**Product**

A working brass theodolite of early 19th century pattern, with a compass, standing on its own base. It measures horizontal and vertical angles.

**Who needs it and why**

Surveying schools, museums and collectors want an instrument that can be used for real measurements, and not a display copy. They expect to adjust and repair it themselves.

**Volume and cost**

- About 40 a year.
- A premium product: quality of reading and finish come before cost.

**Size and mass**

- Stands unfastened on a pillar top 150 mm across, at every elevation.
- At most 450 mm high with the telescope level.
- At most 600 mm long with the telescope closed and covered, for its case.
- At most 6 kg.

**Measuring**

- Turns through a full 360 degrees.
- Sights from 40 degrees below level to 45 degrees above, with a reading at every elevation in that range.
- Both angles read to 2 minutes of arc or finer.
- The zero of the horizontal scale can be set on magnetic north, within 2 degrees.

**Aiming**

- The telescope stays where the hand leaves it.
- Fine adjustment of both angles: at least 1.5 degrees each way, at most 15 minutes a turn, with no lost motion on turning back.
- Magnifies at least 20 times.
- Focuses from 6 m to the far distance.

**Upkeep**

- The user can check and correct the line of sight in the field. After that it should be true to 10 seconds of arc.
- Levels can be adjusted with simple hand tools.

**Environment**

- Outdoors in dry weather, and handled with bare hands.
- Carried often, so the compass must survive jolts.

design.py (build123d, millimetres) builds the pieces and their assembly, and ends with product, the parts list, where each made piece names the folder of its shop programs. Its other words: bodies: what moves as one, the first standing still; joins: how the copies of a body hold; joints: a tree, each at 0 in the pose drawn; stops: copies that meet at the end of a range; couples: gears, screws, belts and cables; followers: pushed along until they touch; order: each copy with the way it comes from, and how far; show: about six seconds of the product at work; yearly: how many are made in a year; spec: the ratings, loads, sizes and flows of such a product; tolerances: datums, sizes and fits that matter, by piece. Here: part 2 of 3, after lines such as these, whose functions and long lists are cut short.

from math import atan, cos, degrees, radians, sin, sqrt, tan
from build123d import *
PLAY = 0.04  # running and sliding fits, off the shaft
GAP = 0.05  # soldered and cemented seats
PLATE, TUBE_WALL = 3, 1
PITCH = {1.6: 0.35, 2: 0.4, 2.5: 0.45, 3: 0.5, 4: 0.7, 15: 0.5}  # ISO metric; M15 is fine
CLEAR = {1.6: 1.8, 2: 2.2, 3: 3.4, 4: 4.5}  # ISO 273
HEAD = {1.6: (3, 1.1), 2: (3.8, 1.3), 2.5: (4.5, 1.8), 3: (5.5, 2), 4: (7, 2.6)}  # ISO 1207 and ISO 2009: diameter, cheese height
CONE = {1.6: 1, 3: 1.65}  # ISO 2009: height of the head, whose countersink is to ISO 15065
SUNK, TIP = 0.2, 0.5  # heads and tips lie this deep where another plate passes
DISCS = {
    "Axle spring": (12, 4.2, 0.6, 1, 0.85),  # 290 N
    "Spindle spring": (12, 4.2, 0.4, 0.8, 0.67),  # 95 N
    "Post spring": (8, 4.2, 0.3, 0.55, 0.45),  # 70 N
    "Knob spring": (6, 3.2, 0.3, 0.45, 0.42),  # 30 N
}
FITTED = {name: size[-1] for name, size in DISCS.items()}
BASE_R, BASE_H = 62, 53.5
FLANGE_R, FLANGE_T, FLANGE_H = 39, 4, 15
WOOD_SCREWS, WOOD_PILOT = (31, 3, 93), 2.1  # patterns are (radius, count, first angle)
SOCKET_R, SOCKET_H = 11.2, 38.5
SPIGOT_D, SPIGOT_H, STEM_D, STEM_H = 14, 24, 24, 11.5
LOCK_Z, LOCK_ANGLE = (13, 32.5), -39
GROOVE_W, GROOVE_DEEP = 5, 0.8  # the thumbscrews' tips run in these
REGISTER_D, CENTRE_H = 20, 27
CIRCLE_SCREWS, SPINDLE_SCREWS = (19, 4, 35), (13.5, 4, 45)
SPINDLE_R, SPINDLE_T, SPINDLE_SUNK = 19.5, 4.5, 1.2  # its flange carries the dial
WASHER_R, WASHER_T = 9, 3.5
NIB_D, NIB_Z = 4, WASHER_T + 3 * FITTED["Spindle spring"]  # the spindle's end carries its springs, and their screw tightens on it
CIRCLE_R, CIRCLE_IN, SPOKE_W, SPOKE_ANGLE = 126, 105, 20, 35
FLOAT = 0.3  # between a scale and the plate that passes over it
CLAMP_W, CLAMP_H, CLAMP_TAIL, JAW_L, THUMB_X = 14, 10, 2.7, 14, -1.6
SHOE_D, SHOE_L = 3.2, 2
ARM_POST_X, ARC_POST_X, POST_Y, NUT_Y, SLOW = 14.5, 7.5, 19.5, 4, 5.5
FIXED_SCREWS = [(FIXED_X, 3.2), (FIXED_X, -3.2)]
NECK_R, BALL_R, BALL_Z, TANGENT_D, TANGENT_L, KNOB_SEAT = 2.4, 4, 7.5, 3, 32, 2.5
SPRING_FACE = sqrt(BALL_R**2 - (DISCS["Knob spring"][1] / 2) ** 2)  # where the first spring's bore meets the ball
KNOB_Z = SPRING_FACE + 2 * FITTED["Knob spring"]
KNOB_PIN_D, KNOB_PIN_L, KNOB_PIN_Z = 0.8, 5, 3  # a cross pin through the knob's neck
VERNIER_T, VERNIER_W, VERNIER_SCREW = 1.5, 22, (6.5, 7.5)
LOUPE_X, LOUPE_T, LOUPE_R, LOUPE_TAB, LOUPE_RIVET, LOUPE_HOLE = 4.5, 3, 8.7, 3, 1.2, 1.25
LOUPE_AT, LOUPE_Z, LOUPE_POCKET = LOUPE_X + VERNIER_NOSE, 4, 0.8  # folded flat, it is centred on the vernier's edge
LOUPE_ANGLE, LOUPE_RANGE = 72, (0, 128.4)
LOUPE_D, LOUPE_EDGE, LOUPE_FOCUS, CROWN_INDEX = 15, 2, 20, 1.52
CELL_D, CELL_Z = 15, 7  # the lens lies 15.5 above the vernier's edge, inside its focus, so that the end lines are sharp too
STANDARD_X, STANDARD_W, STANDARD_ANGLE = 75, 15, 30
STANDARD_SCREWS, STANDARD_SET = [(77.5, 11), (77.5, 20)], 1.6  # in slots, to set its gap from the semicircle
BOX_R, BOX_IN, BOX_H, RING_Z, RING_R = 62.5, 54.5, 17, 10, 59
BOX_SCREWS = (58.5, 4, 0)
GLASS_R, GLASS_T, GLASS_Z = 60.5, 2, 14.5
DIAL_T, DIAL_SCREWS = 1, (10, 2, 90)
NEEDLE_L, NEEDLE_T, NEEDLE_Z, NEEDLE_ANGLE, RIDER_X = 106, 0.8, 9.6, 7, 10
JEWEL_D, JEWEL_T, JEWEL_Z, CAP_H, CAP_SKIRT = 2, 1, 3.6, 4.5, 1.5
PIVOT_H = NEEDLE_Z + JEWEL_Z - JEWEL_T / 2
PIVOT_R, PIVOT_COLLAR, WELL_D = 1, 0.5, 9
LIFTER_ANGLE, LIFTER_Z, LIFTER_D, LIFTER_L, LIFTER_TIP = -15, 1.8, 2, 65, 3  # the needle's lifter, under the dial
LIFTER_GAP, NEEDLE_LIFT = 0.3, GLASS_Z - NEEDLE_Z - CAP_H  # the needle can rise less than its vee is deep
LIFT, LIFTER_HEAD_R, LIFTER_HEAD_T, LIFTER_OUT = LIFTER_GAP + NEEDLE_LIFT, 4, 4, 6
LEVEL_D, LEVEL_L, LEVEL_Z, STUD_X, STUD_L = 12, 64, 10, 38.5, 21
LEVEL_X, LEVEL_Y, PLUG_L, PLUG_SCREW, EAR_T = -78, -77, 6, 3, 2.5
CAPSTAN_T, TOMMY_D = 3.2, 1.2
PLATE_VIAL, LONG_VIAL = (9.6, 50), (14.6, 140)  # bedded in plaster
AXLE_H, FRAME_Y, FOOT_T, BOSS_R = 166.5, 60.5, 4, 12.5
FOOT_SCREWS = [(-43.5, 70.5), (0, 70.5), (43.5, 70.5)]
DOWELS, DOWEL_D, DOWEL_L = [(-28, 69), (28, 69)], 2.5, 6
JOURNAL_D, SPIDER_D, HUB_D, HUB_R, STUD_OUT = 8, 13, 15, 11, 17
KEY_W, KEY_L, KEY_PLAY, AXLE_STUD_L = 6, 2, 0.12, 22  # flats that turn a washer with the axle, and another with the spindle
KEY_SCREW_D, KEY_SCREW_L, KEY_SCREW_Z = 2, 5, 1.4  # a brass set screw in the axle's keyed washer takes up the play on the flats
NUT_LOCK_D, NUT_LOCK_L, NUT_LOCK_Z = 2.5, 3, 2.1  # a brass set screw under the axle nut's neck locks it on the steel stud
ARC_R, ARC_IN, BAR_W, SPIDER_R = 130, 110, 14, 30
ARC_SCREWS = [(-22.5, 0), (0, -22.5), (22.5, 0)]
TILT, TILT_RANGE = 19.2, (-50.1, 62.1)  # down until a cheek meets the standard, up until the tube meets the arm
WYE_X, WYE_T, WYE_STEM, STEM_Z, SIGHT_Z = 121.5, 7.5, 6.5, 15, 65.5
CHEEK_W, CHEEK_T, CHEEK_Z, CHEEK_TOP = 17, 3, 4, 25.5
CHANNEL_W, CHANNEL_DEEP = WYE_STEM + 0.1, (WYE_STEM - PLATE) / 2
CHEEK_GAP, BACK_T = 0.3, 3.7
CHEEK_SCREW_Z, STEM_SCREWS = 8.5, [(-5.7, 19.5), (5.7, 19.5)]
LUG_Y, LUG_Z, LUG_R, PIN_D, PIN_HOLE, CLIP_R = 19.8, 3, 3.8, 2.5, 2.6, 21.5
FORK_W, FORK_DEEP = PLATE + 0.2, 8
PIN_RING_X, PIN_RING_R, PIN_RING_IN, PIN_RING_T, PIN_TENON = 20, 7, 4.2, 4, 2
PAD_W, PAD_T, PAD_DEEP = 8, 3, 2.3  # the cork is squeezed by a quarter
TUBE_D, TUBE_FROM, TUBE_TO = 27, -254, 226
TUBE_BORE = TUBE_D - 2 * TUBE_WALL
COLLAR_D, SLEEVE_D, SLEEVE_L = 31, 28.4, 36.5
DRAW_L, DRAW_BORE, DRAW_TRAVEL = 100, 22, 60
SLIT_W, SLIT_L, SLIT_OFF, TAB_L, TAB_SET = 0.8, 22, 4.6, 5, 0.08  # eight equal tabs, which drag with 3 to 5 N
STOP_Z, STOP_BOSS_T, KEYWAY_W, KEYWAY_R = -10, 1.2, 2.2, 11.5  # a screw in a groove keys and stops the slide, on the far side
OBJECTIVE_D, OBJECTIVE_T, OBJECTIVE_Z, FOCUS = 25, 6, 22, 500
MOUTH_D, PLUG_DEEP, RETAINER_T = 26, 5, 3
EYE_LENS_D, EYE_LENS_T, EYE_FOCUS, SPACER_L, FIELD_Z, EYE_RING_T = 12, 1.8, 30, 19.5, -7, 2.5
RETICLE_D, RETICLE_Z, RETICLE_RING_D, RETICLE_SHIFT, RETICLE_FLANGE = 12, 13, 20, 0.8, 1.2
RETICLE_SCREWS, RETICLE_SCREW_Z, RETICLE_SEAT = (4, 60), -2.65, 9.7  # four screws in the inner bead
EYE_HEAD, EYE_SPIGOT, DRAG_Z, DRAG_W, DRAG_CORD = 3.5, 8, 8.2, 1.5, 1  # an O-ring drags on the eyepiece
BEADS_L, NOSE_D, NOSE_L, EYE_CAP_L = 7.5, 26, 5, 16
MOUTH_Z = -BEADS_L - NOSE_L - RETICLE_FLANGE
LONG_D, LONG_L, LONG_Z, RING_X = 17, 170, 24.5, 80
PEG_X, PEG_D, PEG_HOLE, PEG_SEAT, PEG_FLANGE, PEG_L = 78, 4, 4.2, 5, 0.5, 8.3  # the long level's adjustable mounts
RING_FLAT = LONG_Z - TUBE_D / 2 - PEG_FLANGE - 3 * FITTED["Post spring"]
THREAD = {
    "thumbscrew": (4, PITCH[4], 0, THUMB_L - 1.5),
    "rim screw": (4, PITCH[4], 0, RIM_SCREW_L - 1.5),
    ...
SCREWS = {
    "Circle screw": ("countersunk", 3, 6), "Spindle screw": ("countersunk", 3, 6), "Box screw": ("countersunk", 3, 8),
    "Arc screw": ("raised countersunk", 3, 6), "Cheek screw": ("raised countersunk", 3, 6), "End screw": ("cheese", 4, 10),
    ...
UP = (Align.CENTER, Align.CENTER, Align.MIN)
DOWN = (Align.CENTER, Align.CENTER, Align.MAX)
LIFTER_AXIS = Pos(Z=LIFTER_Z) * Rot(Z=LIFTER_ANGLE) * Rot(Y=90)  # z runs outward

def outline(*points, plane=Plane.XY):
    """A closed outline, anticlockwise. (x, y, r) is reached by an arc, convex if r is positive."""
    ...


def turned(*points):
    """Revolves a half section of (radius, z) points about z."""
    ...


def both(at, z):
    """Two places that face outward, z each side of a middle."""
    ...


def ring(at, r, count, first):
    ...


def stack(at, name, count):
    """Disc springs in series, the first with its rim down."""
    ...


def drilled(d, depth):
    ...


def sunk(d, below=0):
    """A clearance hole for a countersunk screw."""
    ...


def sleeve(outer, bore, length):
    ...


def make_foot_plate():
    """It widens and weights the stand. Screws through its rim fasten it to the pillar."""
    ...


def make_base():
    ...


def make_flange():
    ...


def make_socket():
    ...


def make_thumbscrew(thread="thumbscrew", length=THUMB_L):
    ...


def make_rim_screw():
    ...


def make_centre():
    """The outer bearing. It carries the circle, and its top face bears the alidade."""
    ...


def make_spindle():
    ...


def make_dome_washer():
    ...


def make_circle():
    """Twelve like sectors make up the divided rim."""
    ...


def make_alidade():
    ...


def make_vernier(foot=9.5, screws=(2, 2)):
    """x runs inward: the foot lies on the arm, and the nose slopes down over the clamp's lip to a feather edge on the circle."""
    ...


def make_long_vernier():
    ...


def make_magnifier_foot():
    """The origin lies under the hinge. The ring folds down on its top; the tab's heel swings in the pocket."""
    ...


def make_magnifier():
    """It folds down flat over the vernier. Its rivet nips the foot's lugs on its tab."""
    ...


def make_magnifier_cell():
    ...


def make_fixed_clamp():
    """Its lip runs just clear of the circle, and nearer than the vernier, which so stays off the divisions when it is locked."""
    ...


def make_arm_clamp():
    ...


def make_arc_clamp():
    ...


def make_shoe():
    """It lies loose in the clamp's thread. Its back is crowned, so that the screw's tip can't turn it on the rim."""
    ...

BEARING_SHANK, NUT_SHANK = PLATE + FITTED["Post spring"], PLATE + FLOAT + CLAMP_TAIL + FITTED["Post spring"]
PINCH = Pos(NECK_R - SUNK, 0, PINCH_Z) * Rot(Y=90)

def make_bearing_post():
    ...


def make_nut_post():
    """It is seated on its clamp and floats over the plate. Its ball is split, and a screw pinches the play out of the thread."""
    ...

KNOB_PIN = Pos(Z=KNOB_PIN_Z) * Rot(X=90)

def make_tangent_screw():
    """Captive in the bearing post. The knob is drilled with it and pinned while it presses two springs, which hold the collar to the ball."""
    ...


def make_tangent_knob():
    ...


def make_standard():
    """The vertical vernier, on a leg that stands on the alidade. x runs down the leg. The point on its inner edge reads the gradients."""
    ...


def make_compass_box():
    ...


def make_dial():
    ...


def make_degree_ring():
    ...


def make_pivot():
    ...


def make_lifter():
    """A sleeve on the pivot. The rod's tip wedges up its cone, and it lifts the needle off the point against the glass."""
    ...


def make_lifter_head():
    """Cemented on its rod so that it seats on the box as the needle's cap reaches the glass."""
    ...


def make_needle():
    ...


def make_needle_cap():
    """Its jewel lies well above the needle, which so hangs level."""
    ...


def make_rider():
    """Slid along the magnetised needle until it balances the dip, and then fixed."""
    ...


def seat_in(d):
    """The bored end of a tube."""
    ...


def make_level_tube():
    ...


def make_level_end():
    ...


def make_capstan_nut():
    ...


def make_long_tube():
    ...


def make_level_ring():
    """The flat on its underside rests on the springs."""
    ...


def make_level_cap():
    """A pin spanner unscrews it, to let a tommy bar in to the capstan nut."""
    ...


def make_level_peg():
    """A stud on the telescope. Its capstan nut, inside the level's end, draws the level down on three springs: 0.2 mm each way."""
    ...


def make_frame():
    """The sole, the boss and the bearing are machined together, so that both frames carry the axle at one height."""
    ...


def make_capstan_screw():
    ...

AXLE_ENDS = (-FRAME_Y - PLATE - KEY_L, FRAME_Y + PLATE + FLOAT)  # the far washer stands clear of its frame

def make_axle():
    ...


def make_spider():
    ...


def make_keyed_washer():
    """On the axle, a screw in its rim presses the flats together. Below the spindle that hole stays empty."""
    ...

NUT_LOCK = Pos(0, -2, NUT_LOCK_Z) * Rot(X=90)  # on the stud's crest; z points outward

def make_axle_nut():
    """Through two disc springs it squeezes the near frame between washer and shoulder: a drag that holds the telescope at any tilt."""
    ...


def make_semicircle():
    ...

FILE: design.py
# Wyes

def make_cheek(thickness, channel, hole):
    """z = 0 faces the semicircle."""
    with BuildPart() as part:
        with Locations((0, CHEEK_Z)):
            Box(CHEEK_W, CHEEK_TOP - CHEEK_Z, thickness, align=(Align.CENTER, Align.MIN, Align.MIN))
        with BuildSketch():
            SlotCenterPoint((0, CHEEK_TOP), (0, STEM_Z), CHANNEL_W)
        extrude(amount=channel, mode=Mode.SUBTRACT)
        with Locations(*STEM_SCREWS):
            Hole(hole / 2)
    return part.part

def make_front_cheek():
    """Screwed fast to the semicircle."""
    with BuildPart() as part:
        add(make_cheek(CHEEK_T, CHANNEL_DEEP, CLEAR[2]))
        with Locations((0, CHEEK_SCREW_Z, CHEEK_T)):
            sunk(3)
    return part.part


def make_back_cheek():
    """It stands clear of the semicircle, so that its two screws squeeze the wye's stem."""
    return make_cheek(BACK_T, CHANNEL_DEEP - CHEEK_GAP, 2)


def make_wye():
    """The origin is on the sight line, which is z; the stem points to -y."""
    apex, side, root = -COLLAR_D / 2 * sqrt(2), LUG_Y - LUG_R, -29
    with BuildPart() as part:
        with BuildSketch() as plan:
            add(outline((0, STEM_Z - SIGHT_Z), (WYE_STEM / 2, STEM_Z - SIGHT_Z), (WYE_STEM / 2, root), (5, root), (21.5, -12.5), (21.5, LUG_Z),
                        (side, LUG_Z), (side, apex + side), (0, apex)))
            with Locations((LUG_Y, LUG_Z)):
                Circle(LUG_R)
            mirror(about=Plane.YZ)
            fillet([v for v in plan.vertices() if abs(v.Y - apex) < 0.01], 2.1)  # the cutter's radius
        extrude(amount=WYE_T / 2, both=True)
        with Locations(*[(0, root, s * (WYE_STEM / 2 + 1)) for s in (1, -1)]):
            Box(WYE_STEM + 2, 30, 2, align=(Align.CENTER, Align.MAX, Align.CENTER), mode=Mode.SUBTRACT)
        with Locations((0, LUG_Z + LUG_R - FORK_DEEP)):
            Box(50, 10, FORK_W, align=(Align.CENTER, Align.MIN, Align.CENTER), mode=Mode.SUBTRACT)
        with Locations((LUG_Y, LUG_Z), (-LUG_Y, LUG_Z)):
            Hole(PIN_HOLE / 2)
    return part.part


def make_clip():
    with BuildPart() as part:
        with BuildSketch():
            Circle(CLIP_R)
            Circle(COLLAR_D / 2 + 0.5, mode=Mode.SUBTRACT)
            with Locations((0, LUG_Z)):
                Rectangle(50, 30, align=(Align.CENTER, Align.MAX), mode=Mode.SUBTRACT)
            Rectangle(PAD_W, COLLAR_D / 2 + PAD_DEEP, align=(Align.CENTER, Align.MIN), mode=Mode.SUBTRACT)
            with Locations((LUG_Y, LUG_Z), (-LUG_Y, LUG_Z)):
                Circle(LUG_R)
                Circle(PIN_HOLE / 2, mode=Mode.SUBTRACT)
        extrude(amount=PLATE / 2, both=True)
    return part.part


def make_cork_pad():
    with BuildPart() as part:
        Box(PAD_W - 0.1, PLATE, PAD_T, align=UP)
    return part.part


def make_clip_pin():
    r, neck = PIN_D / 2, PIN_RING_X - PIN_RING_R
    with BuildPart() as part:
        turned((0, -4.8), (r - 0.4, -4.8), (r, -4), (r, neck), ((PIN_TENON - GAP) / 2, neck), ((PIN_TENON - GAP) / 2, neck + 2.3), (0, neck + 2.3))
    return part.part


def make_pin_ring():
    z = PIN_RING_T / 2
    with BuildPart() as part:
        turned((PIN_RING_IN + 0.8, -z), (PIN_RING_R - 1.2, -z), (PIN_RING_R, 1.2 - z, 1.2), (PIN_RING_R, z - 1.2), (PIN_RING_R - 1.2, z, 1.2),
               (PIN_RING_IN + 0.8, z), (PIN_RING_IN, z - 0.8), (PIN_RING_IN, 0.8 - z))
        with Locations(Rot(Y=90)):
            drilled(PIN_TENON, PIN_RING_R + 1)
    return part.part


# Telescope; x is its top

STOP = Pos(Z=STOP_Z) * Rot(X=90)  # seen from the tube's mouth; z points to the far side


def make_main_tube():
    with BuildPart() as part:
        with Locations((0, 0, TUBE_FROM)):
            add(sleeve(TUBE_D, TUBE_BORE, TUBE_TO - TUBE_FROM))
        with Locations((0, 0, TUBE_TO)):
            drilled(seat_in(TUBE_D), DRAW_L + 2)
        with Locations(Pos(Z=TUBE_FROM) * Rot(X=180)):
            drilled(seat_in(TUBE_D), EYE_SPIGOT + 1)
        with Locations(*[Pos(Z=z) * Rot(Y=-90) for z in (PEG_X, -PEG_X)], Pos(Z=TUBE_TO) * STOP * Rot(X=180)):
            drilled(PEG_SEAT, TUBE_D)
    return part.part


def make_stop_boss():
    seat = (PEG_SEAT - GAP) / 2
    with BuildPart() as part:
        turned((1, -0.7), (seat, -0.7), (seat, 0), (3.5, 0), (3.5, STOP_BOSS_T - 0.4), (3.1, STOP_BOSS_T), (1, STOP_BOSS_T))
    return part.part


def make_collar():
    """Soldered on a little oversize. Both are then turned and lapped together on the tube, alike within 0.01 mm."""
    r, face = (TUBE_D + GAP) / 2, -WYE_T / 2 - 0.1
    with BuildPart() as part:
        turned((r, -8.5), (14.7, -8.5), (14.7, face - 1.7), (16.2, face - 1.7), (17, face - 0.9, 0.8), (17, face), (COLLAR_D / 2, face),
               (COLLAR_D / 2, 7), (14.7, 7), (14.7, 8.5), (r, 8.5))
    return part.part


KEYWAY = (STOP_Z + 0.5, STOP_Z - DRAW_TRAVEL + KEYWAY_W / 2 - 1)  # the centres of its ends


def make_objective_slide():
    """Its slit tail is sprung in the main tube, and is set by bending the tabs.
    Drawn out 7 mm it is in focus on the distance, and at its stop on 5 m."""
    d, pitch, start, _ = THREAD["objective cell"]
    r, tab = (seat_in(TUBE_D) - PLAY) / 2, (seat_in(TUBE_D) + TAB_SET) / 2
    core, seat, root, bore = (d - pitch) / 2, OBJECTIVE_D / 2 + GAP, SLIT_L + 2 - DRAW_L, DRAW_BORE / 2
    with BuildPart() as part:
        turned((11.6, -DRAW_L), (r - 0.3, -DRAW_L), (tab, 1 - DRAW_L), (tab, TAB_L - DRAW_L), (r, TAB_L - DRAW_L), (r, 0), (SLEEVE_D / 2 - 0.3, 0),
               (SLEEVE_D / 2, 0.3), (SLEEVE_D / 2, SLEEVE_L), (d / 2, SLEEVE_L), (d / 2, start), (core, start), (core, start - 1),
               (seat, start - 1), (seat, OBJECTIVE_Z), (11.6, OBJECTIVE_Z), (bore, OBJECTIVE_Z - 6), (bore, root), (11.6, root))
        with Locations((0, 0, -DRAW_L)), PolarLocations(SLIT_OFF, 4):
            Box(SLIT_W, 30, SLIT_L, align=UP, mode=Mode.SUBTRACT)
        with BuildSketch(Plane.XZ.offset(KEYWAY_R)):
            SlotArc(Edge.make_line(*[(0, z) for z in KEYWAY]), KEYWAY_W)
        extrude(amount=2, mode=Mode.SUBTRACT)
    return part.part


def make_retainer():
    with BuildPart() as part:
        add(sleeve(MOUTH_D, 22.6, RETAINER_T))
        with Locations((0, 0, RETAINER_T)):
            Box(30, 1.5, 1, align=DOWN, mode=Mode.SUBTRACT)
    return part.part


def make_objective_cap():
    d, _, start, end = THREAD["objective cap"]
    r = d / 2
    with BuildPart() as part:
        turned((11.5, start), (r - 0.4, start), (r, start + 0.4), (r, end), (r - 0.5, end), (r - 0.5, 0), (14.3, 0), (14.3, 2.2, 1.15),
               (0, 2.2), (0, 1), (11.5, 1))
    return part.part


RETICLE_SCREW_AXES = [at * Rot(Y=90) for at in ring(Pos(Z=RETICLE_SCREW_Z), RETICLE_SEAT, *RETICLE_SCREWS)]


def make_eye_collar():
    """Soldered in the tube, so that the cap can't turn it."""
    r, relief, nose = NOSE_D / 2, THREAD["nose"][3], -BEADS_L - NOSE_L
    bore, spigot = RETICLE_RING_D / 2 + RETICLE_SHIFT, (seat_in(TUBE_D) - GAP) / 2
    with BuildPart() as part:
        turned((bore, nose), (r - 0.4, nose), (r, nose + 0.4), (r, relief), (r - 0.5, relief), (r - 0.5, -BEADS_L), (14.6, -BEADS_L),
               (14.6, -4.8, 1.4), (14.6, -3.8), (14.6, -1.5, 1.3), (14.6, 0), (spigot, 0), (spigot, EYE_SPIGOT - 0.4),
               (spigot - 0.4, EYE_SPIGOT), (bore, EYE_SPIGOT))
        with Locations(*[at * Pos(Z=7) * Rot(Z=45) for at in RETICLE_SCREW_AXES]):
            drilled(2, 7)
    return part.part

def make_reticle_ring():
    """It carries reticle and eyepiece. The four screws shift it while one sights, and by its cone draw its flange onto the collar's nose."""
    d, pitch, start, end = THREAD["eyepiece seat"]
    r, core, seat, front = RETICLE_RING_D / 2, (d - pitch) / 2, RETICLE_D / 2 + GAP, RETICLE_Z + 2
    mouth, flange, touch = d / 2 + 0.15, MOUTH_Z + RETICLE_FLANGE, RETICLE_SCREW_Z + 0.76
    with BuildPart() as part:
        turned((mouth + 0.4, MOUTH_Z), (11.8, MOUTH_Z), (11.8, flange), (r, flange), (r, touch - 3.4), (RETICLE_SEAT - 0.6, touch - 3.4),
               (RETICLE_SEAT - 0.6, touch - 2.4), (r, touch + 4 * (r - RETICLE_SEAT)), (r, front), (seat, front), (seat, RETICLE_Z),
               (5, RETICLE_Z), (5, RETICLE_Z - 1), (core, RETICLE_Z - 1), (core, end), (d / 2, end), (d / 2, start), (mouth, start), (mouth, MOUTH_Z + 0.7))
    return part.part


EYEPIECE_L = 2 + 2 * EYE_LENS_T + SPACER_L + EYE_RING_T


def make_eyepiece():
    d, _, start, end = THREAD["eyepiece"]
    seat = (EYE_LENS_D + 2 * GAP) / 2
    with BuildPart() as part:
        turned((3.5, 0), (10, 0), (10.5, 0.5), (10.5, EYE_HEAD - 0.5), (10, EYE_HEAD), (d / 2, EYE_HEAD), (d / 2, start - DRAG_W),
               (7.3, start - DRAG_W), (7.3, start), (d / 2, start), (d / 2, end), (7.3, end + 0.7),
               (7.3, EYEPIECE_L), (seat, EYEPIECE_L), (seat, 2), (3.5, 2))
    return part.part


def make_spacer():
    return sleeve(EYE_LENS_D, 10.4, SPACER_L)


def make_lens_ring():
    return sleeve(EYE_LENS_D + GAP, 10, EYE_RING_T)


def make_eye_cap():
    d, pitch, start, _ = THREAD["eye cap"]
    end, core = -EYE_CAP_L, (d - pitch) / 2
    with BuildPart() as part:
        turned((0, end), (2.2, end), (2.2, end + 0.3), (4.8, end + 0.3), (4.8, end + 0.6), (11.2, end + 0.6), (11.2, end + 0.9), (13.5, end + 0.9),
               (14.3, end + 1.7, 0.8), (14.3, end + 3.5), (14, end + 4.2), (14, 0), (d / 2, 0), (d / 2, start), (core, start), (core, end + 2), (0, end + 2))
    return part.part


# Bought parts

def make_screw(head, d, length):
    """Slotted: ISO 1207 cheese head, ISO 2009 countersunk, or ISO 2010 raised countersunk."""
    r, high = HEAD[d][0] / 2, {"cheese": HEAD[d][1], "countersunk": 0, "raised countersunk": 0.7}[head]
    side = [(d / 2, 0), (r, 0), (r, high)] if head == "cheese" else [(d / 2, -CONE[d]), (r, r - d / 2 - CONE[d]), (r, 0)]
    raised = head == "raised countersunk"
    with BuildPart() as part:
        turned((0, -length), (d / 2, -length), *side, (0, high, 2 * d) if raised else (0, high))
        with Locations((0, 0, high)):
            Box(3 * r, d / 4, d * (0.4 if raised else 0.25), align=DOWN, mode=Mode.SUBTRACT)
    return part.part


def make_disc(outside, bore, thickness, free, fitted):
    with BuildPart() as part:
        turned((outside / 2, 0), (outside / 2, thickness), (bore / 2, fitted), (bore / 2, fitted - thickness))
    return part.part


def make_o_ring(bore, cord):
    with BuildPart() as part:
        Torus((bore + cord) / 2, cord / 2)
    return part.part

def make_wood_screw():
    with BuildPart() as part:
        turned((0, -16), (1.5, -12.4), (1.5, -1.55), (3, -0.05), (3, 0), (0, 0))
        Box(8, 0.8, 0.8, align=DOWN, mode=Mode.SUBTRACT)
    return part.part


def make_rod(d, length):
    with BuildPart() as part:
        Cylinder(d / 2, length, align=DOWN)
    return part.part


def make_stud(d, length):
    """Threaded rod or a set screw, with a chamfered tip."""
    with BuildPart() as part:
        turned((0, -length), (0.38 * d, -length), (d / 2, 0.12 * d - length), (d / 2, 0), (0, 0))
    return part.part


def make_hex_nut():
    with BuildPart() as part:
        with BuildSketch():
            RegularPolygon(5.5 / 2, 6, major_radius=False)
            Circle(1.5, mode=Mode.SUBTRACT)
        extrude(amount=2.4)
    return part.part


def make_rivet(d, grip):
    """As set, with a round head at each end."""
    r, high = 0.875 * d, 0.6 * d
    with BuildPart() as part:
        turned((0, -grip - high), (r, -grip, 1.2 * d), (d / 2, -grip), (d / 2, 0), (r, 0), (0, high, 1.2 * d))
    return part.part


def make_jewel():
    with BuildPart() as part:
        turned((JEWEL_T / 2, -JEWEL_T), (JEWEL_D / 2, -JEWEL_T), (JEWEL_D / 2, 0), (0, 0), (0, -JEWEL_T / 2))
    return part.part


def make_lens(d, edge, focus):
    """Plano-convex, of crown glass, with a narrow land round the rim."""
    r, curve = d / 2 - 1.3, (CROWN_INDEX - 1) * focus
    with BuildPart() as part:
        turned((0, 0), (d / 2, 0), (d / 2, edge), (r, edge), (0, edge + curve - sqrt(curve**2 - r**2), curve))
    return part.part


# Where things stand
SOCKET_Z = BASE_H + FLANGE_H
CENTRE_Z = SOCKET_Z + SOCKET_H
SCALE_Z = CENTRE_Z + CENTRE_H + PLATE
DECK_Z = SCALE_Z + FLOAT + PLATE
FLIP = Rot(X=180)
DECK = Pos(Z=DECK_Z)
AXLE = Pos(Z=DECK_Z + AXLE_H)
ARC = AXLE * Rot(Y=-TILT) * Rot(X=90)  # x along the crossbar, y up, z toward the front
SIGHT = ARC * Pos(Y=SIGHT_Z) * Plane.YZ.location  # z along the sight line, x up
FAR = Pos(CIRCLE_R, 0, SCALE_Z)  # stations: on a rim's edge, x outward, z out of the scale
NEAR = Rot(Z=180) * FAR
UPRIGHT = AXLE * Rot(X=90) * Rot(Z=STANDARD_ANGLE - 90) * Pos(ARC_R, 0, PLATE / 2)
MOTIONS = [FAR * Pos(ARM_POST_X, 0, FLOAT + PLATE), UPRIGHT * Pos(ARC_POST_X, 0, FLOAT + PLATE)]
CLAMPS = [NEAR, FAR * Pos(Y=NUT_Y), UPRIGHT * Pos(Y=NUT_Y)]
TANGENTS = [at * Pos(0, POST_Y, BALL_Z) * Rot(X=-90) for at in MOTIONS]
POST_ENDS = [at * Pos(0, y, -shank) * FLIP for at in MOTIONS for y, shank in ((POST_Y, BEARING_SHANK), (NUT_Y, NUT_SHANK))]
PINCHES = [at * Pos(Y=NUT_Y) * PINCH for at in MOTIONS]
SHOES = [at * Pos(THUMB_X, 0, -PLATE) * FLIP for at in CLAMPS]
THUMBS = [*[Pos(Z=SOCKET_Z + z) * Rot(Z=LOCK_ANGLE) * Pos((d - PLAY) / 2 - GROOVE_DEEP) * Rot(Y=90) for z, d in zip(LOCK_Z, (SPIGOT_D, STEM_D))],
          *[at * Pos(Z=SHOE_L) for at in SHOES]]
VERNIERS = [at * Pos(Z=FLOAT + PLATE) * Rot(Z=180) for at in (FAR, NEAR)]
LOUPE_FOOT = VERNIERS[1] * Pos(-LOUPE_X, 0, VERNIER_T)
LOUPE = LOUPE_FOOT * Pos(Z=LOUPE_Z) * Rot(Y=-LOUPE_ANGLE)
LOUPE_HINGE = LOUPE * Rot(X=90)
LEVELS = [DECK * Pos(LEVEL_X, 0, 0) * Rot(Z=-90), DECK * Pos(0, LEVEL_Y, FOOT_T)]
VIALS = [at * Pos(Z=LEVEL_Z) * Rot(Y=-90) * FLIP for at in LEVELS]
STUDS = [at * Pos(s * STUD_X) for at in LEVELS for s in (-1, 1)]
LIFTER_ROD = DECK * LIFTER_AXIS
NEEDLE = DECK * Pos(Z=NEEDLE_Z) * Rot(Z=NEEDLE_ANGLE)
ENDS = [ARC * Pos(s * WYE_X) for s in (-1, 1)]
WYES = [at * Pos(Y=SIGHT_Z) * Rot(Y=90) for at in ENDS]  # x away from the front
PINS = [at * Pos(-LUG_Y, LUG_Z) * turn for at, turn in zip(WYES, (FLIP, Pos()))]
EYE_END, OBJECTIVE_END, LONG = SIGHT * Pos(Z=TUBE_FROM), SIGHT * Pos(Z=TUBE_TO), SIGHT * Pos(LONG_Z)
EYEPIECE_Z = RETICLE_Z + FIELD_Z + EYE_RING_T - EYEPIECE_L
EYEPIECE = EYE_END * Pos(Z=EYEPIECE_Z)
PEGS = [SIGHT * Pos(TUBE_D / 2, 0, z) * Rot(Y=90) for z in (-PEG_X, PEG_X)]
PEG_NUT_Z = LONG_Z - TUBE_D / 2 - sqrt((LONG_D / 2 - TUBE_WALL) ** 2 - 3.7**2)  # its rim bears on the level's bore
STOP_BOSS = OBJECTIVE_END * STOP * Pos(Z=TUBE_D / 2)
SPINDLE_END, NEAR_BOSS = Pos(Z=CENTRE_Z) * FLIP, ARC * Pos(Z=FRAME_Y + PLATE)
AXLE_NUT = NEAR_BOSS * Pos(Z=WASHER_T + 2 * FITTED["Axle spring"])
KEY_SCREW = NEAR_BOSS * Pos((KEY_W - PLAY) / 2, 0, KEY_SCREW_Z) * Rot(Y=90)  # on the axle's flat; z points outward


if __name__ == "__main__":
    screw = {name: make_screw(*size) for name, size in SCREWS.items()}
    disc = {name: make_disc(*size) for name, size in DISCS.items()}
    capstan_screw, capstan_nut, keyed_washer = make_capstan_screw(), make_capstan_nut(), make_keyed_washer()
    frame, wye, clip = make_frame(), make_wye(), make_clip()
    far_end = AXLE * Rot(X=-90) * Pos(Z=AXLE_ENDS[1])
    assembly = Compound(children=[
        Pos() * make_base(),  # Base-1
        Pos() * make_foot_plate(),  # Foot plate-1
        Pos(Z=BASE_H) * make_flange(),  # Flange-1
        *[at * make_wood_screw() for at in ring(Pos(Z=BASE_H + FLANGE_T), *WOOD_SCREWS) + ring(Pos(Z=SUNK) * FLIP, *WOOD_SCREWS)],  # Wood screw
        Pos(Z=SOCKET_Z) * Rot(Z=LOCK_ANGLE) * make_socket(),  # Socket-1
        *[at * make_thumbscrew() for at in THUMBS[:2]],  # Thumbscrew
        *[at * make_rim_screw() for at in THUMBS[2:]],  # Rim screw
        *[at * make_shoe() for at in SHOES],  # Shoe
        Pos(Z=CENTRE_Z) * make_centre(),  # Centre-1
        Pos(Z=SCALE_Z - PLATE) * make_circle(),  # Circle-1
        *[at * screw["Circle screw"] for at in ring(Pos(Z=SCALE_Z - SUNK), *CIRCLE_SCREWS)],  # Circle screw
        DECK * make_alidade(),  # Alidade-1
        DECK * make_spindle(),  # Spindle-1
        *[at * screw["Spindle screw"] for at in ring(DECK * Pos(Z=SPINDLE_T - SPINDLE_SUNK), *SPINDLE_SCREWS)],  # Spindle screw
        *[at * keyed_washer for at in (NEAR_BOSS * Pos(PLAY / 2), SPINDLE_END)],  # Keyed washer
        *[at * disc["Spindle spring"] for at in stack(SPINDLE_END * Pos(Z=WASHER_T), "Spindle spring", 3)],  # Spindle spring
        SPINDLE_END * Pos(Z=NIB_Z) * sleeve(6, 2.7, 0.5),  # Tail washer-1
        SPINDLE_END * Pos(Z=NIB_Z + 0.5) * screw["Tail screw"],  # Tail screw-1
        far_end * make_dome_washer(),  # Dome washer-1
        far_end * Pos(Z=WASHER_T) * screw["End screw"],  # End screw-1
        VERNIERS[0] * make_vernier(),  # Vernier-1
        VERNIERS[1] * make_long_vernier(),  # Long vernier-1
        *[VERNIERS[k] * Pos(-VERNIER_SCREW[0], s * VERNIER_SCREW[1], VERNIER_T) * screw["Vernier screw"] for k, s in ((0, 1), (0, -1), (1, -1))],  # Vernier screw
        LOUPE_FOOT * make_magnifier_foot(),  # Magnifier foot-1
        LOUPE * make_magnifier(),  # Magnifier-1
        LOUPE_HINGE * Pos(Z=LOUPE_TAB) * make_rivet(LOUPE_RIVET, 2 * LOUPE_TAB),  # Magnifier rivet-1
        LOUPE * Pos(LOUPE_AT) * make_magnifier_cell(),  # Magnifier cell-1
        LOUPE * Pos(LOUPE_AT, 0, CELL_Z) * make_lens(LOUPE_D, LOUPE_EDGE, LOUPE_FOCUS),  # Magnifier lens-1
        CLAMPS[0] * make_fixed_clamp(),  # Fixed clamp-1
        *[NEAR * Pos(x, y, -CLAMP_TAIL) * FLIP * screw["Clamp screw"] for x, y in FIXED_SCREWS],  # Clamp screw
        CLAMPS[1] * make_arm_clamp(),  # Arm clamp-1
        CLAMPS[2] * make_arc_clamp(),  # Arc clamp-1
        *[at * Pos(Y=POST_Y) * make_bearing_post() for at in MOTIONS],  # Bearing post
        *[at * Pos(Y=NUT_Y) * make_nut_post() for at in MOTIONS],  # Nut post
        *[at * screw["Pinch screw"] for at in PINCHES],  # Pinch screw
        *[at * Pos(Z=-FITTED["Post spring"]) * disc["Post spring"] for at in POST_ENDS],  # Post spring
        *[at * sleeve(6, 2.7, 0.5) for at in POST_ENDS],  # Post washer
        *[at * Pos(Z=0.5) * screw["Post screw"] for at in POST_ENDS],  # Post screw
        *[at * make_tangent_screw() for at in TANGENTS],  # Tangent screw
        *[at * Pos(Z=SPRING_FACE + FITTED["Knob spring"]) * turn * disc["Knob spring"] for at in TANGENTS for turn in (FLIP, Pos())],  # Knob spring
        *[at * Pos(Z=KNOB_Z) * make_tangent_knob() for at in TANGENTS],  # Tangent knob
        *[at * Pos(Z=KNOB_Z) * KNOB_PIN * Pos(Z=KNOB_PIN_L / 2) * make_rod(KNOB_PIN_D, KNOB_PIN_L) for at in TANGENTS],  # Knob pin
        DECK * Pos(STANDARD_X, -PLATE / 2 - FLOAT, 2 * PLATE) * Rot(X=90) * Rot(Z=-90) * make_standard(),  # Standard-1
        *[DECK * Pos(x, y, PLATE) * sleeve(7, 3.2, 0.5) for x, y in STANDARD_SCREWS],  # Standard washer
        *[DECK * Pos(x, y, PLATE + 0.5) * screw["Standard screw"] for x, y in STANDARD_SCREWS],  # Standard screw
        DECK * make_compass_box(),  # Compass box-1
        *[at * screw["Box screw"] for at in ring(DECK * Pos(Z=SUNK - PLATE) * FLIP, *BOX_SCREWS)],  # Box screw
        DECK * Pos(Z=SPINDLE_T) * make_dial(),  # Dial-1
        *[at * screw["Dial screw"] for at in ring(DECK * Pos(Z=SPINDLE_T + DIAL_T), *DIAL_SCREWS)],  # Dial screw
        DECK * Pos(Z=RING_Z) * make_degree_ring(),  # Degree ring-1
        DECK * make_pivot(),  # Pivot-1
        DECK * make_lifter(),  # Lifter-1
        LIFTER_ROD * Pos(Z=LIFTER_TIP + LIFTER_L) * make_stud(LIFTER_D, LIFTER_L),  # Lifter rod-1
        LIFTER_ROD * Pos(Z=BOX_R + 1.5 + LIFT) * make_lifter_head(),  # Lifter head-1
        NEEDLE * make_needle(),  # Needle-1
        NEEDLE * make_needle_cap(),  # Needle cap-1
        NEEDLE * Pos(Z=JEWEL_Z) * make_jewel(),  # Jewel-1
        NEEDLE * Pos(RIDER_X, 0, -NEEDLE_T / 2) * Rot(Y=90) * make_rider(),  # Rider-1
        DECK * Pos(Z=GLASS_Z) * sleeve(2 * GLASS_R, 0, GLASS_T),  # Cover glass-1
        *[DECK * Rot(Z=a) * frame for a in (0, 180)],  # Frame
        *[DECK * Rot(Z=a) * Pos(x, y, FOOT_T - DOWEL_L) * sleeve(DOWEL_D, 0, DOWEL_L) for a in (0, 180) for x, y in DOWELS],  # Dowel
        *[DECK * Rot(Z=a) * Pos(x, y, FOOT_T) * capstan_screw for a in (0, 180) for x, y in FOOT_SCREWS],  # Capstan screw
        VERNIERS[1] * Pos(-VERNIER_SCREW[0], VERNIER_SCREW[1], FOOT_T) * capstan_screw,  # Capstan screw-7
        *[at * Pos(Z=STUD_L - PLATE + TIP) * make_rod(3, STUD_L) for at in STUDS],  # Level stud
        *[at * make_hex_nut() for at in STUDS],  # Stud nut
        *[at * Pos(Z=LEVEL_Z + z) * capstan_nut for z in (-EAR_T / 2 - CAPSTAN_T, EAR_T / 2) for at in STUDS],  # Capstan nut
        *[at * make_level_tube() for at in VIALS],  # Level tube
        *[at * Pos(Z=PLATE_VIAL[1] / 2) * make_rod(*PLATE_VIAL) for at in VIALS],  # Plate vial
        *[end * make_level_end() for at in VIALS for end in both(at, LEVEL_L / 2)],  # Level end
        *[end * Pos(0, LEVEL_D / 2, -PLUG_SCREW) * Rot(X=-90) * screw["Plug screw"] for at in VIALS for end in both(at, LEVEL_L / 2)],  # Plug screw
        ARC * FLIP * make_axle(),  # Axle-1
        ARC * Pos(Z=-1.5 * PLATE) * make_spider(),  # Spider-1
        ARC * Pos(Z=PLATE / 2) * make_semicircle(),  # Semicircle-1
        *[ARC * Pos(x, y, PLATE / 2) * Rot(Z=35) * screw["Arc screw"] for x, y in ARC_SCREWS],  # Arc screw

        NEAR_BOSS * Pos(Z=STUD_OUT) * make_rod(4, AXLE_STUD_L),  # Axle stud-1
        *[at * disc["Axle spring"] for at in stack(NEAR_BOSS * Pos(Z=WASHER_T), "Axle spring", 2)],  # Axle spring
        AXLE_NUT * make_axle_nut(),  # Axle nut-1
        AXLE_NUT * NUT_LOCK * Pos(Z=NUT_LOCK_L) * make_stud(NUT_LOCK_D, NUT_LOCK_L),  # Lock screw-1
        KEY_SCREW * Pos(Z=KEY_SCREW_L) * make_stud(KEY_SCREW_D, KEY_SCREW_L),  # Key screw-1
        *[at * Pos(Z=PLATE / 2) * make_front_cheek() for at in ENDS],  # Front cheek
        *[at * Rot(Y=180) * Pos(Z=PLATE / 2 + CHEEK_GAP) * make_back_cheek() for at in ENDS],  # Back cheek
        *[at * Pos(0, CHEEK_SCREW_Z, PLATE / 2 + CHEEK_T) * Rot(Z=80) * screw["Cheek screw"] for at in ENDS],  # Cheek screw
        *[at * Pos(x, y, PLATE / 2 + CHEEK_T) * Rot(Z=80) * screw["Stem screw"] for at in ENDS for x, y in STEM_SCREWS],  # Stem screw
        *[at * wye for at in WYES],  # Wye
        *[at * clip for at in WYES],  # Clip
        *[at * Pos(Y=COLLAR_D / 2 + PAD_DEEP) * Rot(X=90) * make_cork_pad() for at in WYES],  # Cork pad
        *[at * Pos(LUG_Y, LUG_Z, WYE_T / 2) * make_rivet(PIN_D, WYE_T) for at in WYES],  # Hinge rivet
        *[at * make_clip_pin() for at in PINS],  # Clip pin
        *[at * Pos(Z=PIN_RING_X) * Rot(Y=-90) * make_pin_ring() for at in PINS],  # Pin ring
        SIGHT * make_main_tube(),  # Main tube-1
        *[at * make_collar() for at in both(SIGHT, WYE_X)],  # Collar
        *[at * make_level_peg() for at in PEGS],  # Level peg
        *[at * disc["Post spring"] for peg in PEGS for at in stack(peg * Pos(Z=LONG_Z - TUBE_D / 2 - RING_FLAT) * FLIP, "Post spring", 3)],  # Level spring
        PEGS[0] * Pos(Z=PEG_NUT_Z) * capstan_nut,  # Capstan nut-9
        PEGS[1] * Pos(Z=PEG_NUT_Z) * capstan_nut,  # Capstan nut-10
        *[LONG * turn * Pos(Z=RING_X) * make_level_ring() for turn in (FLIP, Pos())],  # Level ring
        LONG * make_long_tube(),  # Long tube-1
        LONG * Pos(Z=LONG_VIAL[1] / 2) * make_rod(*LONG_VIAL),  # Long vial-1
        *[at * make_level_cap() for at in both(LONG, LONG_L / 2)],  # Level cap
        OBJECTIVE_END * make_objective_slide(),  # Objective slide-1
        STOP_BOSS * make_stop_boss(),  # Stop boss-1

        STOP_BOSS * Pos(Z=STOP_BOSS_T) * screw["Stop screw"],  # Stop screw-1
        OBJECTIVE_END * Pos(Z=OBJECTIVE_Z) * make_lens(OBJECTIVE_D, OBJECTIVE_T, FOCUS),  # Objective-1
        OBJECTIVE_END * Pos(Z=OBJECTIVE_Z + OBJECTIVE_T) * make_retainer(),  # Retainer-1
        OBJECTIVE_END * Pos(Z=SLEEVE_L) * make_objective_cap(),  # Objective cap-1
        EYE_END * make_eye_collar(),  # Eye collar-1
        EYE_END * make_reticle_ring(),  # Reticle ring-1
        EYE_END * Pos(Z=RETICLE_Z) * sleeve(RETICLE_D, 0, 1.5),  # Reticle-1
        *[EYE_END * at * Pos(Z=5) * make_stud(2, 5) for at in RETICLE_SCREW_AXES],  # Reticle screw
        EYEPIECE * make_eyepiece(),  # Eyepiece-1
        EYEPIECE * Pos(Z=DRAG_Z) * make_o_ring(14.5, DRAG_CORD),  # Drag ring-1
        *[at * make_lens(EYE_LENS_D, EYE_LENS_T, EYE_FOCUS) for at in (EYEPIECE * Pos(Z=2), EYEPIECE * Pos(Z=EYEPIECE_L - EYE_RING_T) * FLIP)],  # Eye lens
        EYEPIECE * Pos(Z=2 + EYE_LENS_T) * make_spacer(),  # Spacer-1
        EYEPIECE * Pos(Z=EYEPIECE_L - EYE_RING_T) * make_lens_ring(),  # Lens ring-1
        EYE_END * Pos(Z=-BEADS_L) * make_eye_cap(),  # Eye cap-1
    ])

# The product
C360, C260 = "brass C360", "brass C260"
MADE = {
    C360: "Flange, Socket, Thumbscrew, Rim screw, Centre, Dome washer, Fixed clamp, Arm clamp, Arc clamp, Bearing post, Nut post, Tangent knob, "
          "Compass box, Needle cap, Rider, Lifter, Lifter head, Level end, Capstan nut, Capstan screw, Level ring, Level cap, Level peg, Axle, "
          "Axle nut, Keyed washer, Vernier, Long vernier, Magnifier foot, Magnifier, Magnifier cell, Front cheek, Back cheek, Wye, Clip pin, "
          "Pin ring, Collar, Objective slide, Stop boss, Retainer, Objective cap, Eye collar, Reticle ring, Eyepiece, Spacer, Lens ring, Eye cap",
    C260: "Foot plate, Circle, Alidade, Standard, Dial, Degree ring, Level tube, Long tube, Spider, Semicircle, Clip, Main tube",
    "brass CC754S": "Frame", "phosphor bronze": "Spindle", "stainless steel 303": "Tangent screw", "tool steel O1": "Pivot",
    "spring steel": "Needle", "beech": "Base", "cork": "Cork pad", "copper": "Shoe",
}
FINISH = {"Base": "#1d2023 paint", "Dial": "silver", "Degree ring": "silver", "Needle": "blackened steel", "Pivot": "steel",
          "Tangent screw": "steel", "Cork pad": "cork", "Spindle": "bronze", "Shoe": "copper",
          **dict.fromkeys(["Retainer", "Reticle ring", "Spacer", "Lens ring", "Lifter"], "blackened brass")}
GLASS = {
    "Objective": f"achromatic doublet {OBJECTIVE_D} dia, {FOCUS} focus", "Eye lens": f"plano-convex lens {EYE_LENS_D} dia, {EYE_FOCUS} focus",
    "Reticle": f"cross-line reticle {RETICLE_D} dia x 1.5", "Magnifier lens": f"plano-convex lens {LOUPE_D} dia, {LOUPE_FOCUS} focus",
    "Cover glass": f"glass disc {2 * GLASS_R:g} dia x {GLASS_T}",
    "Plate vial": "spirit level vial %g x %g" % PLATE_VIAL, "Long vial": "ground spirit level vial %g x %g, 45 seconds per 2 mm" % LONG_VIAL,
    "Jewel": f"glass vee jewel {JEWEL_D} dia x {JEWEL_T}",
}
STOCK = {
    "Wood screw": "WOOD 3x16", "Post washer": "ISO7089 M2.5", "Tail washer": "ISO7089 M2.5", "Standard washer": "ISO7089 M3", "Stud nut": "ISO4032 M3",
    "Level stud": f"ROD M3x{STUD_L}", "Axle stud": f"ROD M4x{AXLE_STUD_L}", "Lifter rod": f"ROD M{LIFTER_D}x{LIFTER_L}",
    "Reticle screw": "ISO4026 M2x5", "Dowel": f"ISO2338 {DOWEL_D}x{DOWEL_L}", "Drag ring": f"ORING 14.5x{DRAG_CORD}",
    "Hinge rivet": f"RIVET {PIN_D}x{WYE_T}", "Magnifier rivet": f"RIVET {LOUPE_RIVET}x{2 * LOUPE_TAB}",
    "Lock screw": f"ISO4026 M{NUT_LOCK_D}x{NUT_LOCK_L}", "Key screw": f"ISO4026 M{KEY_SCREW_D}x{KEY_SCREW_L}",
}
pieces = {name: {"folder": name.lower().replace(" ", "_"), "material": material, "finish": FINISH.get(name, "brass")}
          for material, names in MADE.items() for name in names.split(", ")}
pieces |= {name: {"bought": what, "material": "glass", "finish": "clear"} for name, what in GLASS.items()}
pieces |= {name: {"bought": what} for name, what in STOCK.items()}
pieces |= {name: {"bought": "disc spring %g x %g x %g, %g high free, pressed to %g, DIN 2093" % size, "material": "stainless spring steel 301", "finish": "steel"}
           for name, size in (DISCS | {"Level spring": DISCS["Post spring"]}).items()}
pieces["Knob pin"] = {"bought": f"coiled spring pin {KNOB_PIN_D} x {KNOB_PIN_L}, ISO 8750", "material": "stainless spring steel 301", "finish": "steel"}
NORM = {"cheese": 1207, "countersunk": 2009, "raised countersunk": 2010}
pieces |= {name: {"bought": f"slotted {head} head screw M{d}x{length}, ISO {NORM[head]}, brass", "material": C360, "finish": "brass",
                  "threads": [{"male": True, "d": d, "pitch": PITCH[d], "from": [0, 0, 0 if head == "cheese" else -CONE[d]], "to": [0, 0, -length]}]}
           for name, (head, d, length) in SCREWS.items()}

for name, key, male in [("Thumbscrew", "thumbscrew", True), ("Rim screw", "rim screw", True), ("Tangent screw", "tangent screw", True),
                        ("Reticle ring", "eyepiece seat", False), ("Eyepiece", "eyepiece", True),
                        ("Objective slide", "objective cell", False), ("Retainer", "retainer", True), ("Capstan nut", "capstan nut", False),
                        ("Capstan screw", "capstan screw", True), ("Eye collar", "nose", True), ("Eye cap", "eye cap", False),
                        ("Objective cap", "objective cap", True), ("Level peg", "level peg", True), ("Level cap", "level cap", True),
                        ("Long tube", "long tube", False), ("Long tube", "long tube, eye end", False), ("Magnifier cell", "magnifier cell", True)]:
    d, pitch, start, end = THREAD[key]
    pieces[name].setdefault("threads", []).append({"male": male, "d": d, "pitch": pitch, "from": [0, 0, start], "to": [0, 0, end]})
pieces["Magnifier"]["threads"] = [{"male": False, "d": CELL_D, "pitch": PITCH[CELL_D], "from": [LOUPE_AT, 0, -LOUPE_T / 2], "to": [LOUPE_AT, 0, LOUPE_T / 2]}]
for name in ("Wood screw", "Stud nut", "Post washer", "Tail washer", "Standard washer", "Reticle screw", "Lock screw", "Key screw", "Lifter rod", "Dowel"):  # nothing magnetic near the compass
    pieces[name] |= {"material": C360, "finish": "brass"}
for name in ("Hinge rivet", "Magnifier rivet"):
    pieces[name] |= {"material": C260, "finish": "brass"}
for name in ("Level stud", "Axle stud"):
    pieces[name] |= {"material": "stainless steel 316", "finish": "steel"}
for name in ("Main tube", "Objective slide"):  # against stray light
    pieces[name]["inside"] = "blackened brass"


def copies(name, *numbers):
    return [f"{name}-{n}" for n in numbers]


def some(name, count):
    return copies(name, *range(1, count + 1))


def way(at, x=0, y=0, z=1):
    """A direction of a place's own axes."""
    return list((at * Pos(x, y, z)).position - at.position)


def joint(name, kind, on, moves, at, **more):
    """A joint on the z axis of a place."""
    return {"name": name, "type": kind, "on": on, "moves": moves, "at": list(at.position), "axis": way(at), **more}


def put(names, at=Pos(), towards=(0, 0, 1), travel=30):
    return {"put": names.split(", ") if isinstance(names, str) else names, "from": way(at, *towards), "travel": travel}


def each(names, *where):
    """Pieces that lie on each other, one after the other."""
    return [put([name], *where) for name in names]


def group(name, first, *steps):
    return {"group": name, "steps": [{"put": [first]}, *steps]}


BELOW, ALONG, BACK = (0, 0, -1), (1, 0, 0), (-1, 0, 0)
LOCKS = ["socket lock", "circle lock", "rim lock", "arm lock", "arc lock"]
SLIDES = ["arm slide", "arc slide"]
SLOW_RANGE = [-SLOW - NUT_Y, SLOW - NUT_Y]
TURNS = 360 / THREAD["tangent screw"][1]  # degrees of the tangent screw for each mm
ELEVATION, FOLDING = [a - TILT for a in TILT_RANGE], [a - LOUPE_ANGLE for a in LOUPE_RANGE]
LIFTER_RANGE = [v * 360 / PITCH[LIFTER_D] for v in (-LIFT, LIFTER_OUT)]
DIOPTRE_IN = (EYEPIECE_Z + EYE_HEAD - MOUTH_Z) * 360 / THREAD["eyepiece"][1]
ARM_MM, ARC_MM = degrees(1 / (CIRCLE_R + ARM_POST_X)), degrees(1 / (ARC_R + ARC_POST_X))  # degrees for 1 mm of slow motion
OPEN_WYES, CLIP_OPEN, CAP_OFF = {"pin 1": 12, "pin 2": 12}, 153.5, 24 * 360

bodies = {
    "stand": ["Base-1", "Foot plate-1"],
    "socket": ["Socket-1"],
    "circle": ["Centre-1", "Circle-1", *some("Circle screw", 4)],
    "alidade": ["Alidade-1", "Spindle-1", *some("Spindle screw", 4), "Keyed washer-2", *some("Spindle spring", 3), "Tail washer-1", "Tail screw-1",
                "Vernier-1", "Long vernier-1", *some("Vernier screw", 3), "Magnifier foot-1", "Magnifier rivet-1", "Fixed clamp-1", *some("Clamp screw", 2),
                *some("Bearing post", 2), *copies("Post spring", 1, 3), *copies("Post washer", 1, 3), *copies("Post screw", 1, 3),
                "Standard-1", *some("Standard washer", 2), *some("Standard screw", 2),
                "Compass box-1", *some("Box screw", 4), "Dial-1", *some("Dial screw", 2), "Degree ring-1", "Pivot-1", "Cover glass-1",
                *some("Frame", 2), *some("Dowel", 4), *some("Capstan screw", 7), *some("Level stud", 4), *some("Stud nut", 4), *some("Capstan nut", 8),
                *some("Level tube", 2), *some("Plate vial", 2), *some("Level end", 4), *some("Plug screw", 4)],
    "arm slide": ["Arm clamp-1", "Nut post-1", "Pinch screw-1", "Post spring-2", "Post washer-2", "Post screw-2"],
    "arc slide": ["Arc clamp-1", "Nut post-2", "Pinch screw-2", "Post spring-4", "Post washer-4", "Post screw-4"],
    "magnifier": ["Magnifier-1", "Magnifier cell-1", "Magnifier lens-1"],
    "needle": ["Needle-1", "Needle cap-1", "Jewel-1", "Rider-1"],
    "lifter": ["Lifter-1"],
    "lifter screw": ["Lifter rod-1", "Lifter head-1"],
    "arc": ["Axle-1", "Spider-1", "Semicircle-1", *some("Arc screw", 3), "Axle stud-1", "Keyed washer-1", "Key screw-1", *some("Axle spring", 2), "Dome washer-1", "End screw-1",
            *some("Front cheek", 2), *some("Back cheek", 2), *some("Cheek screw", 2), *some("Stem screw", 4), *some("Wye", 2), *some("Hinge rivet", 2)],
    "axle nut": ["Axle nut-1"],
    "nut lock": ["Lock screw-1"],
    "telescope": ["Main tube-1", *some("Collar", 2), *some("Level peg", 2), *some("Level spring", 6), *copies("Capstan nut", 9, 10),
                  *some("Level ring", 2), "Long tube-1", "Long vial-1", *some("Level cap", 2), "Stop boss-1", "Stop screw-1",
                  "Eye collar-1", "Reticle ring-1", "Reticle-1", *some("Reticle screw", 4)],
    "objective": ["Objective slide-1", "Objective-1", "Retainer-1"],
    "eyepiece": ["Eyepiece-1", "Drag ring-1", *some("Eye lens", 2), "Spacer-1", "Lens ring-1"],
    "objective cap": ["Objective cap-1"],
    "eye cap": ["Eye cap-1"],
    **{lock: [f"Thumbscrew-{n}"] for n, lock in enumerate(LOCKS[:2], 1)},
    **{lock: [f"Rim screw-{n}", f"Shoe-{n}"] for n, lock in enumerate(LOCKS[2:], 1)},
    **{f"tangent {n}": [f"Tangent screw-{n}", f"Tangent knob-{n}", f"Knob pin-{n}", *copies("Knob spring", 2 * n - 1, 2 * n)] for n in (1, 2)},
    **{f"clip {n}": [f"Clip-{n}", f"Cork pad-{n}"] for n in (1, 2)},
    **{f"pin {n}": [f"Clip pin-{n}", f"Pin ring-{n}"] for n in (1, 2)},
}

joins = [
    ["Spider-1", "Axle-1", "solder"], ["Needle cap-1", "Needle-1", "solder"],
    ["Eye collar-1", "Main tube-1", "solder"], ["Stop boss-1", "Main tube-1", "solder"],
    *[[f"Dowel-{n}", f"Frame-{(n + 1) // 2}", "press"] for n in (1, 2, 3, 4)],
    *[[f"Knob pin-{n}", f"{name}-{n}", "press"] for n in (1, 2) for name in ("Tangent knob", "Tangent screw")],
    # retaining compound
    ["Pivot-1", "Spindle-1", "glue"], ["Axle stud-1", "Axle-1", "glue"], ["Lifter head-1", "Lifter rod-1", "glue"],
    # shellac, putty or plaster
    ["Rider-1", "Needle-1", "glue"], ["Jewel-1", "Needle cap-1", "glue"], ["Degree ring-1", "Compass box-1", "glue"],
    ["Cover glass-1", "Compass box-1", "glue"], ["Magnifier lens-1", "Magnifier cell-1", "glue"], ["Reticle-1", "Reticle ring-1", "glue"],
    ["Lens ring-1", "Eyepiece-1", "glue"], ["Long vial-1", "Long tube-1", "glue"],
    *[[f"{a}-{n}", f"{b}-{m or n}", how] for n in (1, 2) for a, b, m, how in [
        ("Collar", "Main tube", 1, "solder"), ("Level peg", "Main tube", 1, "solder"),
        ("Level ring", "Long tube", 1, "solder"), ("Clip pin", "Pin ring", 0, "solder"),
        ("Plate vial", "Level tube", 0, "glue"), ("Cork pad", "Clip", 0, "glue")]],
]

# Level nuts, wye stems, pinch screws, key screw and reticle screws are set by the adjuster; they have no joints
joints = [
    # with its thumbscrew backed out of the groove, each of these two also lifts off
    joint("swivel", "hinge", "stand", "socket", Pos(Z=SOCKET_Z), after={"socket lock": 180}, holds_by=["Thumbscrew-1", "Flange-1"]),
    joint("zero", "hinge", "socket", "circle", Pos(Z=CENTRE_Z), after={"circle lock": 180}, holds_by=["Thumbscrew-2", "Centre-1"]),
    joint("azimuth", "hinge", "circle", "alidade", DECK, after={"rim lock": 180, "arm lock": 180}, holds_by=["Shoe-1", "Circle-1"]),
    joint("elevation", "hinge", "alidade", "arc", ARC, range=ELEVATION, after={"arc lock": 180}, holds_by=["Keyed washer-1", "Frame-2"]),
    joint("axle nut", "screw", "arc", "axle nut", AXLE_NUT, pitch=PITCH[4], range=[0, 20 * 360], comes_out=True,
          after={"nut lock": 180}, holds_by=["Lock screw-1", "Axle stud-1"]),
    joint("nut lock", "screw", "axle nut", "nut lock", AXLE_NUT * NUT_LOCK, pitch=PITCH[NUT_LOCK_D], range=[0, 18 * 360], comes_out=True),
    *[joint(lock, "screw", on, lock, at, pitch=PITCH[4], range=[0, 11 * 360], comes_out=True)
      for lock, on, at in zip(LOCKS, ["socket", "socket", "alidade", *SLIDES], THUMBS)],
    # a locked clamp stays on its rim: the posts swivel a little, and this travel turns the alidade or the arc by over 2 degrees each way
    *[joint(slide, "slide", "alidade", slide, at * Pos(Y=NUT_Y) * Rot(X=-90), range=SLOW_RANGE) for slide, at in zip(SLIDES, MOTIONS)],
    *[joint(f"tangent {n}", "hinge", "alidade", f"tangent {n}", at, range=[-TURNS * v for v in SLOW_RANGE[::-1]]) for n, at in enumerate(TANGENTS, 1)],
    joint("magnifier", "hinge", "alidade", "magnifier", LOUPE_HINGE, range=FOLDING, holds_by=["Magnifier foot-1", "Magnifier-1"]),
    # the earth's field is the load that turns the needle
    joint("needle", "turn-slide", "alidade", "needle", DECK * Pos(Z=PIVOT_H), holds_by="load", range={"slide": [0, NEEDLE_LIFT], "turn": [-180, 180]}),
    joint("lifter", "slide", "alidade", "lifter", DECK * Pos(Z=PIVOT_COLLAR), range=[0, LIFT]),

    joint("lifter screw", "screw", "alidade", "lifter screw", LIFTER_ROD * Pos(Z=BOX_R), pitch=PITCH[LIFTER_D], range=LIFTER_RANGE),
    # the cork presses each clip against its pin, and so keeps the pin in
    *[joint(f"pin {n}", "slide", "arc", f"pin {n}", at, range=[0, 12], loose=True) for n, at in enumerate(PINS, 1)],
    *[joint(f"clip {n}", "hinge", "arc", f"clip {n}", at * Pos(LUG_Y, LUG_Z) * FLIP, range=[0, CLIP_OPEN], after=OPEN_WYES,
            holds_by=[f"Clip pin-{n}", f"Clip-{n}"]) for n, at in enumerate(WYES, 1)],
    # it rolls in its wyes, and lifts out to be laid in end for end; with the clips shut, their cork pads hold it against rolling
    joint("telescope", "turn-slide", "arc", "telescope", SIGHT * Rot(Y=90), about=way(SIGHT), range={"slide": [0, 40], "turn": [-180, 180]},
          after={"clip 1": CLIP_OPEN, "clip 2": CLIP_OPEN, **OPEN_WYES}, comes_out=True, holds_by="hand"),
    joint("focus", "slide", "telescope", "objective", OBJECTIVE_END, range=[0, DRAW_TRAVEL], holds_by=["Objective slide-1", "Main tube-1"]),
    joint("objective cap", "screw", "objective", "objective cap", OBJECTIVE_END * Pos(Z=SLEEVE_L), pitch=THREAD["objective cap"][1],
          range=[0, CAP_OFF], comes_out=True),
    joint("eye cap", "screw", "telescope", "eye cap", EYE_END * Pos(Z=-BEADS_L) * FLIP, pitch=THREAD["nose"][1], range=[0, CAP_OFF], comes_out=True),
    joint("dioptre", "screw", "telescope", "eyepiece", EYEPIECE * FLIP, pitch=THREAD["eyepiece"][1], range=[DIOPTRE_IN, 13 * 360],
          after={"eye cap": CAP_OFF}, comes_out=True, holds_by=["Drag ring-1", "Reticle ring-1"]),
]

order = [
    {"put": ["Base-1"]}, put("Foot plate-1", towards=BELOW), put(copies("Wood screw", 4, 5, 6), towards=BELOW),
    put("Flange-1"), put(some("Wood screw", 3)), put("Socket-1"), put("Thumbscrew-1", THUMBS[0]),
